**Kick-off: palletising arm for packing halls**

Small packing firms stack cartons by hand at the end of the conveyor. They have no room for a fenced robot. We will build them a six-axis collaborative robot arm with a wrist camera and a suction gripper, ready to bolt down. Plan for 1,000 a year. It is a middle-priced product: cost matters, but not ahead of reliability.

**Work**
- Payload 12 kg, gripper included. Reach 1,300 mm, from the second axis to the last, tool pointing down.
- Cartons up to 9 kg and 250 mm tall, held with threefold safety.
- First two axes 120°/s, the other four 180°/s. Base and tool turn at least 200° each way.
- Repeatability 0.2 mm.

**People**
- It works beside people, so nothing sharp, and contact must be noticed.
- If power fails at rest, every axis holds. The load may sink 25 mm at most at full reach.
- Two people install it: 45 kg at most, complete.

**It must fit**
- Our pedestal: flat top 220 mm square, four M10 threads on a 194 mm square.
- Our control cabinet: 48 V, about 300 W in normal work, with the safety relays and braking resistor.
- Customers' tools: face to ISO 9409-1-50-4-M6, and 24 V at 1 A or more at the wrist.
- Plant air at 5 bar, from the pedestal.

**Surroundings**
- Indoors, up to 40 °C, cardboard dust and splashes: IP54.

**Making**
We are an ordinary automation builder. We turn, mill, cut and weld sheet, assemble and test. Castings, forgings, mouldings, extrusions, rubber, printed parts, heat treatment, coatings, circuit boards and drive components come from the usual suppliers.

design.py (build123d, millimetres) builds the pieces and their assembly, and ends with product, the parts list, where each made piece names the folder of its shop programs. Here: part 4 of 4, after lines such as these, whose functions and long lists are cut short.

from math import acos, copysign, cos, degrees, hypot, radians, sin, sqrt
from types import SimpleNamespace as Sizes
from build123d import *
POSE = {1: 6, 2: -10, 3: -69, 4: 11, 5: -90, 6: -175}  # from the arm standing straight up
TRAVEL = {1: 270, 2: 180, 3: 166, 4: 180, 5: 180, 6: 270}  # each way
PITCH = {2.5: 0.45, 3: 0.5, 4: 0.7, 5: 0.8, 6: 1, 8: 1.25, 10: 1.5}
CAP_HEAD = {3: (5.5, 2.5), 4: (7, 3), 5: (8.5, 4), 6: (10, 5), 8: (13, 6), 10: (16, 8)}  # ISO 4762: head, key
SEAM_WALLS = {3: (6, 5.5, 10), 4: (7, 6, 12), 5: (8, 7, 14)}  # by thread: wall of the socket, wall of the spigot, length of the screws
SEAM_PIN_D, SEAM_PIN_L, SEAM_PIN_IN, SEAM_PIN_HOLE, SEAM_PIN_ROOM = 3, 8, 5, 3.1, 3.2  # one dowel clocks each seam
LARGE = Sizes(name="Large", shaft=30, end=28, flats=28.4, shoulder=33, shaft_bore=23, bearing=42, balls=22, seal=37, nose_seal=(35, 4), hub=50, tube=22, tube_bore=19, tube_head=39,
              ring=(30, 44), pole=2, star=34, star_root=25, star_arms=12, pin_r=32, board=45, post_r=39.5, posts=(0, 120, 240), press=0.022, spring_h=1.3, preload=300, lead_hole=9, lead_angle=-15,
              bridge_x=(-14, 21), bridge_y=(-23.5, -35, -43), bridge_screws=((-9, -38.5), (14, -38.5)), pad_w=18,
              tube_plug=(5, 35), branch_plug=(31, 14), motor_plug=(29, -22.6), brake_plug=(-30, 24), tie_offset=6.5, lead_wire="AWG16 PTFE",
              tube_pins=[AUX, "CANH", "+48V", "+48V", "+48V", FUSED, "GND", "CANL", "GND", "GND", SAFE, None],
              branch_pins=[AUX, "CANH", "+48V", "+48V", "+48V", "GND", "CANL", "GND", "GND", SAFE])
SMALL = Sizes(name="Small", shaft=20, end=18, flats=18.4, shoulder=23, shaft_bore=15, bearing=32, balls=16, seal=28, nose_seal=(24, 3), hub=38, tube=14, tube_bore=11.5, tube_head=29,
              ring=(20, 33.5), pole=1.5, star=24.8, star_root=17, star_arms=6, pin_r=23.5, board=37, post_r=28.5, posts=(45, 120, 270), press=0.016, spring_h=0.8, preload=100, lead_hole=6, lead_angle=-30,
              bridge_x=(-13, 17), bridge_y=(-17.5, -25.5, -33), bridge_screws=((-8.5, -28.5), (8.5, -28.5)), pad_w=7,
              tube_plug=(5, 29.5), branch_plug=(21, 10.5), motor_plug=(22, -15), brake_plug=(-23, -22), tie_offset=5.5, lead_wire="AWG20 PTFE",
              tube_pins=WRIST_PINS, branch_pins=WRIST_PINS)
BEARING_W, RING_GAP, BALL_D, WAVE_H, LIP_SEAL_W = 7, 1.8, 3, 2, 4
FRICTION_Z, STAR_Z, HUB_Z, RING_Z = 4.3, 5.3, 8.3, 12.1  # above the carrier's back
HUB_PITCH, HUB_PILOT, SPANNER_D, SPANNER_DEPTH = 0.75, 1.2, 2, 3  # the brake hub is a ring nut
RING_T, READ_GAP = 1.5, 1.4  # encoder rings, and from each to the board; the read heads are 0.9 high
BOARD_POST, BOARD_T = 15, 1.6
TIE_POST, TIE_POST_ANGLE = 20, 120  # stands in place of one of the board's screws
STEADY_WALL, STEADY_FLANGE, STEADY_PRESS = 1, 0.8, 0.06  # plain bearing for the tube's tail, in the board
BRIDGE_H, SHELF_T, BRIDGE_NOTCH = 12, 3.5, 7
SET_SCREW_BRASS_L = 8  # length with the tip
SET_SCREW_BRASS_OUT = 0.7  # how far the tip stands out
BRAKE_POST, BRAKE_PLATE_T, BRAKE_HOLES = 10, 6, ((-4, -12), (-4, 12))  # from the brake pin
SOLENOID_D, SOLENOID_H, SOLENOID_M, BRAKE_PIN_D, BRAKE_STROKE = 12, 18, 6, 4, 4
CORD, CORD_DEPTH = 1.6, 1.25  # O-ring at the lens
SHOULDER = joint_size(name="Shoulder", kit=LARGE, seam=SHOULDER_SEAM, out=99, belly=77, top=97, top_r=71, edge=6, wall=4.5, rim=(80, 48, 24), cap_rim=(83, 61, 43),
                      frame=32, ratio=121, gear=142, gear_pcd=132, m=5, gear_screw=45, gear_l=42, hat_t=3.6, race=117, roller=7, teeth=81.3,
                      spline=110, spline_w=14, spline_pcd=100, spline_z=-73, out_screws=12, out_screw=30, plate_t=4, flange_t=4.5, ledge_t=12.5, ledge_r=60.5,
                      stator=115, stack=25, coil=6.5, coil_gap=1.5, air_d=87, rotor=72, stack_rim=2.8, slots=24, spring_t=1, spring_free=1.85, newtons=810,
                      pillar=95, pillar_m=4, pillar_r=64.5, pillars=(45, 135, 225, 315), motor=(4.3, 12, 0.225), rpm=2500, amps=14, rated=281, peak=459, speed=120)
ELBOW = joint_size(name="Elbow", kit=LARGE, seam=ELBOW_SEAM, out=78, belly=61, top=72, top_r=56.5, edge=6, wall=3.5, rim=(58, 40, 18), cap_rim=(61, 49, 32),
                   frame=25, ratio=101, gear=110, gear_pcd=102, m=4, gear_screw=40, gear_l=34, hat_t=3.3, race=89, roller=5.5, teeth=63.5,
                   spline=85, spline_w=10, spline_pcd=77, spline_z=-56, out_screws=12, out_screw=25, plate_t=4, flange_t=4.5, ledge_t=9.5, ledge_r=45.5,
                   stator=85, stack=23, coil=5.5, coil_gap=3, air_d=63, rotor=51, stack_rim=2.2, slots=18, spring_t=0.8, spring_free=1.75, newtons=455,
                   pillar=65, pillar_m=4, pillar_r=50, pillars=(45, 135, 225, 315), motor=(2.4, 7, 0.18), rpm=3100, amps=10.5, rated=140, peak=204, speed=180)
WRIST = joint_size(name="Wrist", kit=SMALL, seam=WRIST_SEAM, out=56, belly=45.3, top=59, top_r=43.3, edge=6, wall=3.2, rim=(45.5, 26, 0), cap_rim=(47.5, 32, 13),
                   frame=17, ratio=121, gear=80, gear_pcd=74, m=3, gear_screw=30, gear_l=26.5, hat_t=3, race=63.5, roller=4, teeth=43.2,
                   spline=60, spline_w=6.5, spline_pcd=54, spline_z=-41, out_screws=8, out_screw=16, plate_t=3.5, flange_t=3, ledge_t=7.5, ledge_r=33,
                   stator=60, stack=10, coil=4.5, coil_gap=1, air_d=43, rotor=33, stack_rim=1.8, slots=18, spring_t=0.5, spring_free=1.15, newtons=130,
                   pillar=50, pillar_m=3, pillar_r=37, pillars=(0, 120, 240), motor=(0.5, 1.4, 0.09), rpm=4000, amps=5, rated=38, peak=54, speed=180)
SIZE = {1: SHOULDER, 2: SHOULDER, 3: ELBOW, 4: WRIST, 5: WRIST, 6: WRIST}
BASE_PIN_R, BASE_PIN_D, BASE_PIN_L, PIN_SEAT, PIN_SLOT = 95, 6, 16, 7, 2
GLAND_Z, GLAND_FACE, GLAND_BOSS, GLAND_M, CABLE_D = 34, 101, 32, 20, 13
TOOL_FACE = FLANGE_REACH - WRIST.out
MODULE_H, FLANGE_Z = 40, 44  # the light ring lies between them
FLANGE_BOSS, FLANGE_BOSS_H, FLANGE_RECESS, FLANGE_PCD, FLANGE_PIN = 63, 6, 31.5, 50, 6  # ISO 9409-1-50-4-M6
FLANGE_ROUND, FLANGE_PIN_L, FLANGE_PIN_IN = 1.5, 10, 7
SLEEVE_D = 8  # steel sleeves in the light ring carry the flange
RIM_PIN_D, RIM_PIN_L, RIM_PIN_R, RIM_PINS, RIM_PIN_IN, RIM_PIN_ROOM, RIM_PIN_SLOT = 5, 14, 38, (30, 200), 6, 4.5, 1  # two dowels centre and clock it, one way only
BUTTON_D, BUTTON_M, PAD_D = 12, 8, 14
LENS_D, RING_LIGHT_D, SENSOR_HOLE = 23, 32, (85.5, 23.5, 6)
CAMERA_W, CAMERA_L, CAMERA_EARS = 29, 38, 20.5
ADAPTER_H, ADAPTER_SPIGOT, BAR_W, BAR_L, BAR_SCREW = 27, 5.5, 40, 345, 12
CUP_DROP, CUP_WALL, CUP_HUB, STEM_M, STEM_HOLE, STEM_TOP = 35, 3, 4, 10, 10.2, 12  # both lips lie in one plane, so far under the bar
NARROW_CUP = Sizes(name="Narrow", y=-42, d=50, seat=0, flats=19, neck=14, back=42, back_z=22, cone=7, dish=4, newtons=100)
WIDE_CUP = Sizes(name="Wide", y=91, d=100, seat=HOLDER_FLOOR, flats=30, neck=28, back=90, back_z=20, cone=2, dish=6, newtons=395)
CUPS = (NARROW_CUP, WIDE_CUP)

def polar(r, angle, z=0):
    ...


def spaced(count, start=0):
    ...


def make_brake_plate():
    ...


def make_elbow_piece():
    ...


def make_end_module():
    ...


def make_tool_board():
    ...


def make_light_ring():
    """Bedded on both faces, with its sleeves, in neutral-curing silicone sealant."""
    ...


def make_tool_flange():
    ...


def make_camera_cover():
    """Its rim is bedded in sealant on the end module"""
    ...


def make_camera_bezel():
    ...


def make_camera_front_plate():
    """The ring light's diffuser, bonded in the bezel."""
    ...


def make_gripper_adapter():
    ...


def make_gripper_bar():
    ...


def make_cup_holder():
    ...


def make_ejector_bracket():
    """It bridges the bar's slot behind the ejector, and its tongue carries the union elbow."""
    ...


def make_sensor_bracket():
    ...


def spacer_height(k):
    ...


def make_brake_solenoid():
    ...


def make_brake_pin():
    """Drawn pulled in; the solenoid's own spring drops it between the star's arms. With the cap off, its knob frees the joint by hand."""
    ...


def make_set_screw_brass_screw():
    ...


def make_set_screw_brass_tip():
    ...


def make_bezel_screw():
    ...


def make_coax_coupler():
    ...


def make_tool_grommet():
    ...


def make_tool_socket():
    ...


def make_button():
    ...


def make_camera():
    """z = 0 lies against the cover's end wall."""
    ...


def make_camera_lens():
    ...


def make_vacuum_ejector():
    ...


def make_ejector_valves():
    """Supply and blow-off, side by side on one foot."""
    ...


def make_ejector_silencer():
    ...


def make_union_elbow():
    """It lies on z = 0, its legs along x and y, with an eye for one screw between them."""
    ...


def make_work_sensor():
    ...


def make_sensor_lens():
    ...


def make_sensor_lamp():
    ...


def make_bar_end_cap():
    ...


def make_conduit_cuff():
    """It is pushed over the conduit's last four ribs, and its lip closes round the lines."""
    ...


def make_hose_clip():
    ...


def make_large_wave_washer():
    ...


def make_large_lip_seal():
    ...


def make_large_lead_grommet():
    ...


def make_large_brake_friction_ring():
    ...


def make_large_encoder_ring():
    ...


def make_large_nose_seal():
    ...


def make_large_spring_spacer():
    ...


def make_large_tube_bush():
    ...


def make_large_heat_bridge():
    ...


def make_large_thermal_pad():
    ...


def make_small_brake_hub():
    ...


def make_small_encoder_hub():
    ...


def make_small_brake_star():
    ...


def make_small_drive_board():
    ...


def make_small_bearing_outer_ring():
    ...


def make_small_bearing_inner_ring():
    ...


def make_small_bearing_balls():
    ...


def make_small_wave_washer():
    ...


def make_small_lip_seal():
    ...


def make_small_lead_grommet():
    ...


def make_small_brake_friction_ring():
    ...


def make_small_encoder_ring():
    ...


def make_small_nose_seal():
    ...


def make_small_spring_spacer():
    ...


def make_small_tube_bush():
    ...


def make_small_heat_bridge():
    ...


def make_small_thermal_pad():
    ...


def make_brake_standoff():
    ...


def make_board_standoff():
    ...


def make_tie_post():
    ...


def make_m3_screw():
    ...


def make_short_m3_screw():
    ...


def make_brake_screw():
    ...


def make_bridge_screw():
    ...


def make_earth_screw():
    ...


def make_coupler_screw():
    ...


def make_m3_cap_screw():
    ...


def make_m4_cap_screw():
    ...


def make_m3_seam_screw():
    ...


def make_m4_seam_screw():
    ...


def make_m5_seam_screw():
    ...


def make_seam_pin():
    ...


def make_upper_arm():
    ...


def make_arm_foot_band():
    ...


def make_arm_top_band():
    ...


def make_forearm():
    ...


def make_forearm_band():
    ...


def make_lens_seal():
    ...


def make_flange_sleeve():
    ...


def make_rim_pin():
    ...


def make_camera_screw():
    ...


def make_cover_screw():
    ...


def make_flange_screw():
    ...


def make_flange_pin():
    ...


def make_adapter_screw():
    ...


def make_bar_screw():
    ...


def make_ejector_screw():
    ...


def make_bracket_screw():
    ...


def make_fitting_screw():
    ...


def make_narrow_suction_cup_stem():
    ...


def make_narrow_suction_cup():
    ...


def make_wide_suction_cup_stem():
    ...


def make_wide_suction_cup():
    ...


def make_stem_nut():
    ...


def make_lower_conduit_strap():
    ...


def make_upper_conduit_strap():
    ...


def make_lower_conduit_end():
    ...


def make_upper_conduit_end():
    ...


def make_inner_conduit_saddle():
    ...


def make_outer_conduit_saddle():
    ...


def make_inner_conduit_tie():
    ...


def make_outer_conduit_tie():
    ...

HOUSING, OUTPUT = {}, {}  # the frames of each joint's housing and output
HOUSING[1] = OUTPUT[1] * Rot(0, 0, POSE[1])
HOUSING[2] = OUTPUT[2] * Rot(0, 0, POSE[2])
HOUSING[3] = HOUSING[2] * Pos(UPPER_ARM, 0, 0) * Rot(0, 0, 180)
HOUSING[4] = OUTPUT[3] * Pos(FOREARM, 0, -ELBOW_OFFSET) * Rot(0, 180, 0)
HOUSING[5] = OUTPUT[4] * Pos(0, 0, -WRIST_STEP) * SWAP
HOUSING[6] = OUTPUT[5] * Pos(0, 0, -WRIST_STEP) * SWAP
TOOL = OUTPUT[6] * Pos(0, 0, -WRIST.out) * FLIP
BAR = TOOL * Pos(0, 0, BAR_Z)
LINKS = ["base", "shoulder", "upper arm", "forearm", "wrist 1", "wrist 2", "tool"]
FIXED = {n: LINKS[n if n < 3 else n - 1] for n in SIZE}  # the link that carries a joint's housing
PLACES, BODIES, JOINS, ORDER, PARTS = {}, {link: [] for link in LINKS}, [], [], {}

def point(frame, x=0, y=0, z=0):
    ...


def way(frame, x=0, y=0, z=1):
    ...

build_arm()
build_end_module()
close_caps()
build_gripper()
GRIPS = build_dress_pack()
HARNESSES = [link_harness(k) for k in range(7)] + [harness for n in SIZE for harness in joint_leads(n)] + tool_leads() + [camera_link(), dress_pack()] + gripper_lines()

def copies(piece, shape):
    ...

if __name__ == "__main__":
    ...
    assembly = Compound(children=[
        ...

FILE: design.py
        *copies("Large wave washer", make_large_wave_washer()),  # Large wave washer
        *copies("Large lip seal", make_large_lip_seal()),  # Large lip seal
        *copies("Large lead grommet", make_large_lead_grommet()),  # Large lead grommet
        *copies("Large brake friction ring", make_large_brake_friction_ring()),  # Large brake friction ring
        *copies("Large encoder ring", make_large_encoder_ring()),  # Large encoder ring
        *copies("Large nose seal", make_large_nose_seal()),  # Large nose seal
        *copies("Large spring spacer", make_large_spring_spacer()),  # Large spring spacer
        *copies("Large tube bush", make_large_tube_bush()),  # Large tube bush
        *copies("Large heat bridge", make_large_heat_bridge()),  # Large heat bridge
        *copies("Large thermal pad", make_large_thermal_pad()),  # Large thermal pad
        *copies("Small brake hub", make_small_brake_hub()),  # Small brake hub
        *copies("Small encoder hub", make_small_encoder_hub()),  # Small encoder hub
        *copies("Small brake star", make_small_brake_star()),  # Small brake star
        *copies("Small drive board", make_small_drive_board()),  # Small drive board
        *copies("Small bearing outer ring", make_small_bearing_outer_ring()),  # Small bearing outer ring
        *copies("Small bearing inner ring", make_small_bearing_inner_ring()),  # Small bearing inner ring
        *copies("Small bearing balls", make_small_bearing_balls()),  # Small bearing balls
        *copies("Small wave washer", make_small_wave_washer()),  # Small wave washer
        *copies("Small lip seal", make_small_lip_seal()),  # Small lip seal
        *copies("Small lead grommet", make_small_lead_grommet()),  # Small lead grommet
        *copies("Small brake friction ring", make_small_brake_friction_ring()),  # Small brake friction ring
        *copies("Small encoder ring", make_small_encoder_ring()),  # Small encoder ring
        *copies("Small nose seal", make_small_nose_seal()),  # Small nose seal
        *copies("Small spring spacer", make_small_spring_spacer()),  # Small spring spacer
        *copies("Small tube bush", make_small_tube_bush()),  # Small tube bush
        *copies("Small heat bridge", make_small_heat_bridge()),  # Small heat bridge
        *copies("Small thermal pad", make_small_thermal_pad()),  # Small thermal pad
        *copies("Brake plate", make_brake_plate()),  # Brake plate
        *copies("Brake solenoid", make_brake_solenoid()),  # Brake solenoid
        *copies("Brake pin", make_brake_pin()),  # Brake pin
        *copies("Brake standoff", make_brake_standoff()),  # Brake standoff
        *copies("Board standoff", make_board_standoff()),  # Board standoff
        *copies("Tie post", make_tie_post()),  # Tie post
        *copies("M3 screw, thread lock", make_m3_screw()),  # M3 screw, thread lock
        *copies("Short M3 screw, thread lock", make_short_m3_screw()),  # Short M3 screw, thread lock
        *copies("Brake screw, thread lock", make_brake_screw()),  # Brake screw, thread lock
        *copies("Bridge screw, thread lock", make_bridge_screw()),  # Bridge screw, thread lock
        *copies("Hub set screw, thread lock", make_set_screw_brass_screw()),  # Hub set screw, thread lock
        *copies("Hub set screw tip", make_set_screw_brass_tip()),  # Hub set screw tip
        *copies("Earth screw", make_earth_screw()),  # Earth screw
        *copies("Coax coupler", make_coax_coupler()),  # Coax coupler
        *copies("Coupler screw", make_coupler_screw()),  # Coupler screw
        *copies("M3 cap screw", make_m3_cap_screw()),  # M3 cap screw
        *copies("M4 cap screw", make_m4_cap_screw()),  # M4 cap screw
        *copies("M3 seam screw, thread lock", make_m3_seam_screw()),  # M3 seam screw, thread lock
        *copies("M4 seam screw, thread lock", make_m4_seam_screw()),  # M4 seam screw, thread lock
        *copies("M5 seam screw, thread lock", make_m5_seam_screw()),  # M5 seam screw, thread lock
        *copies("Seam pin", make_seam_pin()),  # Seam pin
        *copies("Upper arm", make_upper_arm()),  # Upper arm
        *copies("Arm foot band", make_arm_foot_band()),  # Arm foot band
        *copies("Arm top band", make_arm_top_band()),  # Arm top band
        *copies("Elbow piece", make_elbow_piece()),  # Elbow piece
        *copies("Forearm", make_forearm()),  # Forearm
        *copies("Forearm band", make_forearm_band()),  # Forearm band
        *copies("End module", make_end_module()),  # End module
        *copies("Tool socket", make_tool_socket()),  # Tool socket
        *copies("Button", make_button()),  # Button
        *copies("Tool board", make_tool_board()),  # Tool board
        *copies("Tool grommet", make_tool_grommet()),  # Tool grommet
        *copies("Light ring", make_light_ring()),  # Light ring
        *copies("Tool flange", make_tool_flange()),  # Tool flange
        *copies("Camera cover", make_camera_cover()),  # Camera cover
        *copies("Camera", make_camera()),  # Camera
        *copies("Camera lens", make_camera_lens()),  # Camera lens
        *copies("Camera bezel", make_camera_bezel()),  # Camera bezel
        *copies("Camera front plate", make_camera_front_plate()),  # Camera front plate
        *copies("Bezel screw", make_bezel_screw()),  # Bezel screw
        *copies("Lens seal", make_lens_seal()),  # Lens seal
        *copies("Flange sleeve", make_flange_sleeve()),  # Flange sleeve
        *copies("Rim pin", make_rim_pin()),  # Rim pin
        *copies("Camera screw", make_camera_screw()),  # Camera screw
        *copies("Cover screw", make_cover_screw()),  # Cover screw
        *copies("Flange screw, nylon patch", make_flange_screw()),  # Flange screw, nylon patch
        *copies("Flange pin", make_flange_pin()),  # Flange pin
        *copies("Adapter screw", make_adapter_screw()),  # Adapter screw
        *copies("Bar screw, thread lock", make_bar_screw()),  # Bar screw, thread lock
        *copies("Ejector screw", make_ejector_screw()),  # Ejector screw
        *copies("Bracket screw", make_bracket_screw()),  # Bracket screw
        *copies("Fitting screw, nylon patch", make_fitting_screw()),  # Fitting screw, nylon patch
        *copies("Stem nut", make_stem_nut()),  # Stem nut
        *copies("Gripper adapter", make_gripper_adapter()),  # Gripper adapter
        *copies("Gripper bar", make_gripper_bar()),  # Gripper bar
        *copies("Bar end cap", make_bar_end_cap()),  # Bar end cap
        *copies("Cup holder", make_cup_holder()),  # Cup holder
        *copies("Narrow suction cup stem", make_narrow_suction_cup_stem()),  # Narrow suction cup stem
        *copies("Narrow suction cup", make_narrow_suction_cup()),  # Narrow suction cup
        *copies("Wide suction cup stem", make_wide_suction_cup_stem()),  # Wide suction cup stem
        *copies("Wide suction cup", make_wide_suction_cup()),  # Wide suction cup
        *copies("Ejector bracket", make_ejector_bracket()),  # Ejector bracket
        *copies("Vacuum ejector", make_vacuum_ejector()),  # Vacuum ejector
        *copies("Ejector valves", make_ejector_valves()),  # Ejector valves
        *copies("Ejector silencer", make_ejector_silencer()),  # Ejector silencer
        *copies("Union elbow", make_union_elbow()),  # Union elbow
        *copies("Sensor bracket", make_sensor_bracket()),  # Sensor bracket
        *copies("Work sensor", make_work_sensor()),  # Work sensor
        *copies("Sensor lens", make_sensor_lens()),  # Sensor lens
        *copies("Sensor lamp", make_sensor_lamp()),  # Sensor lamp
        *copies("Lower conduit strap", make_lower_conduit_strap()),  # Lower conduit strap
        *copies("Upper conduit strap", make_upper_conduit_strap()),  # Upper conduit strap
        *copies("Inner conduit tie", make_inner_conduit_tie()),  # Inner conduit tie
        *copies("Outer conduit tie", make_outer_conduit_tie()),  # Outer conduit tie
        *copies("Inner conduit saddle", make_inner_conduit_saddle()),  # Inner conduit saddle
        *copies("Outer conduit saddle", make_outer_conduit_saddle()),  # Outer conduit saddle
        *copies("Lower conduit end", make_lower_conduit_end()),  # Lower conduit end
        *copies("Upper conduit end", make_upper_conduit_end()),  # Upper conduit end
        *copies("Conduit cuff", make_conduit_cuff()),  # Conduit cuff
        *copies("Hose clip", make_hose_clip()),  # Hose clip
    ])

    def made(name, material, finish, **more):
        return {name: {"folder": name.lower().replace(" ", "_"), "material": material, "finish": finish, **more}}

    def bought(name, sold_as, material=None, finish=None, grams=None, **more):
        known = {"bought": sold_as, "material": material, "finish": finish, "grams": grams, **more}
        return {name: {word: value for word, value in known.items() if value is not None}}

    def thread(m, start, end, male=False, pitch=None):
        return {"male": male, "d": m, "pitch": pitch or PITCH[m], "from": list(start), "to": list(end)}

    def axial(m, z0, z1, male=False, pitch=None):
        return thread(m, (0, 0, z0), (0, 0, z1), male, pitch)

    def spacer(name, m, length):
        return bought(name, f"male-female hexagon standoff M{m} x {length} + {2 * m}, steel", "steel", "zinc steel", round(0.0062 * CAP_HEAD[m][0] ** 2 * length, 1),
                      threads=[axial(m, 0, -2 * m, True), axial(m, length, length - 2 * m - 1)])

    DARK, PALE, WHITE, BRIGHT = "#66686b paint", "#a9b1ba paint", "#cfd1d3 paint", "aluminium"
    CAST, BAR_STOCK = "aluminium A356", "aluminium 6061-T6"
    EJECTOR_UNIT = "compact vacuum ejector, nozzle 0.7, with supply and blow-off valves, check valve, vacuum switch and silencer, 24 V 2 W"
    CONDUIT = "corrugated polyurethane conduit 27 x 20, by the metre, 160 g/m"
    SENSOR_UNIT = "miniature diffuse photoelectric sensor with cable, 24 V, PNP"
    GEAR_GRAMS = {"Shoulder": (810, 985, 200, 400, 420), "Elbow": (445, 440, 115, 165, 160), "Wrist": (205, 190, 60, 60, 47)}
    MOTOR_GRAMS = {"Shoulder": (548.6, 370, 367), "Elbow": (290.6, 170, 191.2), "Wrist": (67.9, 70, 53.6)}
    pieces = {
        **made("Mounting plate", BAR_STOCK, BRIGHT), **made("Base", CAST, PALE), **made("Base joint housing", CAST, DARK),
        **made("Upper arm", CAST, DARK), **made("Elbow piece", CAST, PALE), **made("Forearm", CAST, DARK), **made("End module", CAST, WHITE),
        **made("Light ring", "PC", "#7fdccb plastic"), **made("Tool flange", BAR_STOCK, BRIGHT), **made("Tool board", "FR4", "green"),
        **made("Camera cover", "PC-ABS", "#cfd1d3 plastic"), **made("Camera bezel", "PC-ABS", "#cfd1d3 plastic"), **made("Camera front plate", "acrylic", "white plastic"),
        **made("Brake plate", "mild steel S235", "zinc steel"),
        **made("Gripper adapter", BAR_STOCK, BRIGHT), **made("Gripper bar", "aluminium 6063-T6", "black paint"), **made("Cup holder", "aluminium 6063-T6", "#2c2e36 paint"),
        **made("Ejector bracket", "stainless steel 304", "bright steel"), **made("Sensor bracket", "mild steel S235", "blackened steel"),
        **made("Inner conduit saddle", "PA12", "black plastic"), **made("Outer conduit saddle", "PA12", "black plastic"),
        **made("Shoulder band", "rubber EPDM", "#5c5e61 rubber"), **made("Arm foot band", "rubber EPDM", "#5c5e61 rubber"), **made("Arm top band", "rubber EPDM", "#5c5e61 rubber"),
        **made("Elbow band", "rubber EPDM", "#5c5e61 rubber"), **made("Forearm band", "rubber EPDM", "#2a2b2d rubber"), **made("Wrist band", "rubber EPDM", "#2a2b2d rubber"),
        **bought("Base pin", f"ISO2338 {BASE_PIN_D}x{BASE_PIN_L}"), **bought("Base washer", "ISO7089 M10"), **bought("Base bolt", "ISO4762 M10x35", finish="blackened steel"),
        **bought("Cable gland", "cable gland M20 x 1.5, cable 7 to 13 mm, nylon, IP68", "pa6", "black plastic", 13, threads=[axial(GLAND_M, 0, -9, True, 1.5)]),
        **bought("Brake solenoid", "tubular pin solenoid 12 x 18 with pull knob, spring return, 12 V 1.5 W, stroke 4", "steel", "nickel", 12, threads=[axial(SOLENOID_M, 0, -BRAKE_PLATE_T, True, 0.75)]),
        **bought("Brake pin", "tubular pin solenoid 12 x 18 with pull knob, spring return, 12 V 1.5 W, stroke 4", "hardened steel", "bright steel", 2.3),
        **spacer("Brake standoff", 3, BRAKE_POST), **spacer("Board standoff", 3, BOARD_POST), **spacer("Tie post", 3, TIE_POST),
        **bought("M3 screw, thread lock", "ISO4762 M3x8"), **bought("M3 cap screw", "ISO4762 M3x8", finish="blackened steel"), **bought("M4 cap screw", "ISO4762 M4x10", finish="blackened steel"),
        **bought("Short M3 screw, thread lock", "ISO4762 M3x6"), **bought("Brake screw, thread lock", "ISO4762 M3x12"), **bought("Bridge screw, thread lock", "ISO10642 M3x16"),
        **bought("Seam pin", f"ISO2338 {SEAM_PIN_D}x{SEAM_PIN_L}"), **bought("Rim pin", f"ISO2338 {RIM_PIN_D}x{RIM_PIN_L}"), **bought("Earth screw", "ISO4762 M4x8"),
        **bought("Coax coupler", "SMA socket-to-socket connector with mounting foot, 50 ohm, 6 GHz", "brass", "brass", 9), **bought("Coupler screw", "ISO4762 M4x8"),
        **bought("Hub set screw, thread lock", "set screw with brass tip M3 x 8, socket 1.5", "steel, 45H", "black steel", 0.28, threads=[axial(3, SET_SCREW_BRASS_OUT, SET_SCREW_BRASS_L, True)]),
        **bought("Hub set screw tip", "set screw with brass tip M3 x 8, socket 1.5", "brass", "brass", 0.02),
        **bought("Tool grommet", "rubber grommet 3.2 x 8 x 1.6", "rubber", "black rubber", 0.4),
        **bought("Tool socket", "M8 panel socket with leads, 30 V 1.5 A", "brass", "black plastic", 6, threads=[axial(BUTTON_M, 0, -10, True, 0.75)]),
        **bought("Button", "sealed miniature push button with leads, M8, 24 V 50 mA", "stainless steel", "bright steel", 4, threads=[axial(BUTTON_M, 0, -9, True, 0.75)]),
        **bought("Camera", "5 megapixel autofocus camera with ring light and GMSL2 serialiser, 5 V 2 W", "aluminium", BRIGHT, 60, threads=[thread(3, (0, y, 0), (0, y, -6)) for y in (-CAMERA_EARS, CAMERA_EARS)]),
        **bought("Camera lens", "5 megapixel autofocus camera with ring light and GMSL2 serialiser, 5 V 2 W", "glass", "#2a2160 plastic", 1),
        **bought("Camera screw", "ISO10642 M3x8"), **bought("Bezel screw", "TAPPING 2.2x9.5", finish="zinc steel"), **bought("Cover screw", "ISO4762 M3x10", finish="zinc steel"),
        **bought("Flange screw, nylon patch", "ISO4762 M4x16", finish="zinc steel"),  # a liquid lock would crack the light ring
        **bought("Lens seal", f"ORING {LENS_D}x{CORD}"), **bought("Flange sleeve", f"steel spacer {SLEEVE_D} x 4.3 x {FLANGE_Z - MODULE_H}", "steel", "zinc steel", 1.1),
        **bought("Flange pin", f"ISO2338 {FLANGE_PIN}x{FLANGE_PIN_L}"), **bought("Adapter screw", "ISO4762 M6x25"), **bought("Bar screw, thread lock", "ISO4762 M6x40"),
        **bought("Ejector screw", "ISO4762 M4x45"), **bought("Bracket screw", "ISO4762 M3x30"), **bought("Fitting screw, nylon patch", "ISO4762 M3x16", finish="zinc steel"),
        **bought("Bar end cap", "end cap for 40 x 40 slotted profile", "pa6", "black plastic", 6),
        **bought("Lower conduit strap", "hook-and-loop conduit strap 20 wide, straight loop", "fabric", "black fabric", 20),
        **bought("Upper conduit strap", "hook-and-loop conduit strap 20 wide, slanted loop", "fabric", "black fabric", 20),
        **bought("Inner conduit tie", "cable tie 5 x 450", "pa6", "black plastic", 3), **bought("Outer conduit tie", "cable tie 5 x 450", "pa6", "black plastic", 3),
        **bought("Lower conduit end", CONDUIT, "TPE", "#333333 plastic", 42), **bought("Upper conduit end", CONDUIT, "TPE", "#333333 plastic", 30),
        **bought("Conduit cuff", "push-on rubber end cuff for conduit 27", "rubber", "black rubber", 20),
        **bought("Hose clip", "self-adhesive cable clip for 7 mm, with acrylic foam pad 25 x 25", "pa6", "black plastic", 2.2),
        **bought("Stem nut", "ISO4035 M10x1"),
        **bought("Vacuum ejector", EJECTOR_UNIT, "aluminium", "#1d2f5e paint", 52), **bought("Ejector valves", EJECTOR_UNIT, "PBT-GF30", "#cfdde3 plastic", 10),
        **bought("Ejector silencer", EJECTOR_UNIT, "HDPE", "white plastic", 2),
        **bought("Union elbow", "push-in union elbow for 4 mm hose, with mounting eye", "PBT-GF30", "white plastic", 4),
        **bought("Work sensor", SENSOR_UNIT, "ABS", "#d5d9d4 plastic", 9), **bought("Sensor lens", SENSOR_UNIT, "acrylic", "#5a1016 plastic", 0.13),
        **bought("Sensor lamp", SENSOR_UNIT, "acrylic", "#5fae4a plastic", 0.02),
    }
    for c, colour, stem, rubber in ((NARROW_CUP, "#e3d42a", 34, 9), (WIDE_CUP, "#8a6428", 104, 39)):
        cup = f"bellows suction cup {c.d} mm on a bulkhead stem M10 x 1 with push-in port, {c.newtons} N"
        pieces |= {**bought(f"{c.name} suction cup stem", cup, "aluminium", "black paint", stem, threads=[axial(STEM_M, -BAR_W + 5, -BAR_W - STEM_TOP, True, 1)]),
                   **bought(f"{c.name} suction cup", cup, "polyurethane rubber", f"{colour} rubber", rubber)}
    for m, (*_, length) in SEAM_WALLS.items():
        pieces |= bought(f"M{m} seam screw, thread lock", f"ISO10642 M{m}x{length}")
    for s in (SHOULDER, ELBOW, WRIST):
        reducer = f"strain wave reducer, {'' if s is WRIST else 'high-torque '}hollow hat unit {s.frame} with crossed roller bearing, {s.ratio - 1} to 1, {s.peak} N m peak"
        motor = "frameless torque motor {} x {}, bore {}, {} N m continuous, {} N m peak, {} N m/A, 48 V, {} rpm".format(s.stator, s.stack, s.rotor, *s.motor, s.rpm)
        tapped = [thread(s.m, polar(s.spline_pcd / 2, a, s.spline_z + s.spline_w), polar(s.spline_pcd / 2, a, s.spline_z + s.spline_w + 11)) for a in spaced(s.out_screws)]
        outer, inner, hat, spline, cam = GEAR_GRAMS[s.name]
        stack, copper, magnets = MOTOR_GRAMS[s.name]
        pieces |= {
            **made(f"{s.name} housing", CAST, DARK), **made(f"{s.name} cap", "PC-ABS", "#66686b plastic"), **made(f"{s.name} cap seal", "silicone", "#cdd1d5 rubber"),
            **made(f"{s.name} output flange", BAR_STOCK, BRIGHT), **made(f"{s.name} output tube", BAR_STOCK, BRIGHT),
            **made(f"{s.name} stator carrier", BAR_STOCK, BRIGHT), **made(f"{s.name} front plate", BAR_STOCK, BRIGHT),
            **made(f"{s.name} motor shaft", "alloy steel 42CrMo4", "bright steel", threads=[axial(s.kit.end, s.back + HUB_Z + HUB_PILOT, s.back + RING_Z + RING_T, True, HUB_PITCH)]),
            **bought(f"{s.name} crossed roller outer ring", reducer, "bearing steel", "grey steel", outer),
            **bought(f"{s.name} crossed roller inner ring", reducer, "bearing steel", "bright steel", inner, threads=tapped),
            **bought(f"{s.name} flexspline", reducer, "alloy steel", "bright steel", hat), **bought(f"{s.name} circular spline", reducer, "ductile iron", "grey steel", spline),
            **bought(f"{s.name} wave generator", reducer, "bearing steel", "bright steel", cam),
            **bought(f"{s.name} motor stator", motor, "laminated silicon steel", "steel", stack), **bought(f"{s.name} motor windings", motor, "copper, potted", "copper", copper),
            **bought(f"{s.name} motor rotor", motor, "steel ring with neodymium magnets", "nickel", magnets),
            **bought(f"{s.name} output seal", f"low-friction shaft seal {2 * (s.mouth - LIP_SEAL_W):g} x {2 * s.mouth:g} x {LIP_SEAL_W}, NBR", "rubber NBR", "black rubber", round(s.mouth / 6)),
            **bought(f"{s.name} gear screw, thread lock", f"ISO4762 M{s.m}x{s.gear_screw}"), **bought(f"{s.name} output screw, thread lock", f"ISO4762 M{s.m}x{s.out_screw}"),
            **bought(f"{s.name} brake disc spring", f"disc spring {s.kit.ring[1] - 3} x {s.kit.shaft + 0.4} x {s.spring_t}, free height {s.spring_free}, {s.newtons} N at {s.kit.spring_h}",
                     "spring steel", "blackened steel", round(0.003 * s.kit.ring[1] ** 2 * s.spring_t, 1)),
            **spacer(f"{s.name} cap standoff", s.pillar_m, s.pillar),
        }
    for k, bearing in ((LARGE, "thin section bearing 30 x 42 x 7, radial, 2.9 kN"), (SMALL, "thin section bearing 20 x 32 x 7, radial, 2.3 kN")):
        scale_up = k.shaft / SMALL.shaft
        pieces |= {
            **made(f"{k.name} brake hub", "steel C45", "bright steel", threads=[axial(k.end, HUB_PILOT, RING_Z + RING_T - HUB_Z, pitch=HUB_PITCH)]),
            **made(f"{k.name} encoder hub", BAR_STOCK, BRIGHT), **made(f"{k.name} heat bridge", "aluminium 6063-T6", BRIGHT), **made(f"{k.name} brake friction ring", "phosphor bronze", "bronze"),
            **made(f"{k.name} brake star", "steel C45", "blackened steel"), **made(f"{k.name} drive board", "FR4", "green"),
            **bought(f"{k.name} bearing outer ring", bearing, "bearing steel", "ground steel", 9 * scale_up), **bought(f"{k.name} bearing inner ring", bearing, "bearing steel", "ground steel", 7 * scale_up),
            **bought(f"{k.name} bearing balls", bearing, "steel balls in a brass cage", "brass", 2 * scale_up),
            **bought(f"{k.name} wave washer", f"nested wave spring for a bearing of {k.bearing}, {k.preload} N at {WAVE_H}", "spring steel", "blackened steel", 2 * scale_up**2),
            **bought(f"{k.name} lip seal", f"shaft seal {k.shaft} x {k.seal} x {LIP_SEAL_W}, NBR", "rubber NBR", "black rubber", 2 * scale_up),
            **bought(f"{k.name} lead grommet", f"push-in rubber cable bush for a {k.lead_hole} mm hole", "silicone rubber", "black rubber", 0.1 * scale_up),
            **bought(f"{k.name} nose seal", "shaft seal {} x {} x {}, NBR".format(k.end, *k.nose_seal), "rubber NBR", "black rubber", 1.5 * scale_up),
            **bought(f"{k.name} tube bush", f"flanged polymer plain bearing {k.tube} x {k.tube + 2 * STEADY_WALL} for a {BOARD_T} mm plate, bore C11 when pressed in",
                     "acetal (POM)", "#e0d9b8 plastic", 0.2 * scale_up),
            **bought(f"{k.name} spring spacer", f"ground spacer ring {k.shaft} x {k.shoulder + 1} x {spacer_height(k):g}", "hardened steel", "ground steel", 2.5 * scale_up),
            **bought(f"{k.name} thermal pad", f"soft thermal pad {k.bridge_x[1] - k.bridge_x[0]} x {k.pad_w} x {BOARD_POST - BRIDGE_H}, self-adhesive, 5 W/m K",
                     "silicone rubber", "#8fa7c4 rubber", round(0.3 * k.pad_w, 1)),
            **bought(f"{k.name} encoder ring", f"axial nonius encoder ring {k.ring[1]} x {k.ring[0]} x {RING_T}, 32 and 31 pole pairs, poles {k.pole} wide",
                     "ferrite layer on steel", "grey steel", 5 * scale_up),
        }

    joints, couples, drives = [], [], []
    for n, s in SIZE.items():
        frame, p = HOUSING[n], PARTS[n]
        axis = {"at": point(frame, z=s.ring_z), "axis": way(frame)}
        joints.append({"name": f"J{n}", "type": "hinge", "on": LINKS[n - 1], "moves": LINKS[n], **axis, "range": [-TRAVEL[n] - POSE[n], TRAVEL[n] - POSE[n]]})
        joints.append({"name": f"J{n} rotor", "type": "hinge", "on": FIXED[n], "moves": f"J{n} rotor", **axis})
        joints.append({"name": f"J{n} brake", "type": "slide", "on": FIXED[n], "moves": f"J{n} brake pin", "at": point(frame, -s.kit.pin_r, 0, s.back + BRAKE_POST),
                       "axis": way(frame), "range": [-BRAKE_STROKE, 0], "holds_by": p.solenoid})
        joints.append({"name": f"J{n} brake slip", "type": "hinge", "on": f"J{n} rotor", "moves": f"J{n} brake star", "at": point(frame, z=s.back + STAR_Z + 1), "axis": way(frame),
                       "holds_by": p.friction[:1] + p.star})
        couples.append({"follows": f"J{n} rotor", "drive": f"J{n}", "ratio": -s.ratio if n < 3 else s.ratio, "between": p.cam + p.spline, "unit": True})
        drives.append({"joint": f"J{n}", "by": [p.stator[0], p.rotor[0]], "rated": s.rated, "peak": s.peak, "speed": s.speed, "brake": True})

    product = {
        "name": "Six-axis collaborative robot arm with wrist camera and suction gripper",
        "yearly": 1000,
        "pieces": pieces, "bodies": BODIES, "joins": JOINS, "joints": joints, "couples": couples, "drives": drives, "order": ORDER, "harnesses": HARNESSES,
        "tools": [{"on": "Tool flange-1", "at": point(TOOL, z=TOOL_FACE), "payload_kg": 12}],  # the gripper's own 1.3 kg is part of it
        "stands": False, "mounted": ["Mounting plate-1"],
        "show": [
            {"move": {"J2": -25, "J3": -20, "J4": -45}, "seconds": 1},
            {"move": {"J2": 0, "J3": 10, "J4": 10}, "seconds": 0.8},
            {"move": {"J1": 140, "J2": -30, "J3": -15, "J4": -45, "J6": 140}, "seconds": 1.5},
            {"move": {"J1": -135, "J2": 10, "J3": 25, "J4": 0, "J5": 80, "J6": 280}, "seconds": 2.6},
            {"move": {"J1": 0, "J2": 0, "J3": 0, "J4": 0, "J5": 0, "J6": 0}, "seconds": 1.8}],
        "spec": {"grams": 32800 + 4000,  # the arm, and an estimate for plate, gripper and dress pack
                 "volts": 48, "watts": 300, "ip": 54, "mates": [["Tool flange-1", "PCD 50"]],
                 # 0.6 bar below the room's pressure
                 "flows": [{"of": "air", "bar": 0.6, "in": point(BAR, 0, c.y, BAR_W / 2 + CUP_DROP - 5), "out": point(BAR, 0, c.y, 1 - BAR_W / 2 - STEM_TOP), "bore": 2.5} for c in CUPS]},
    }
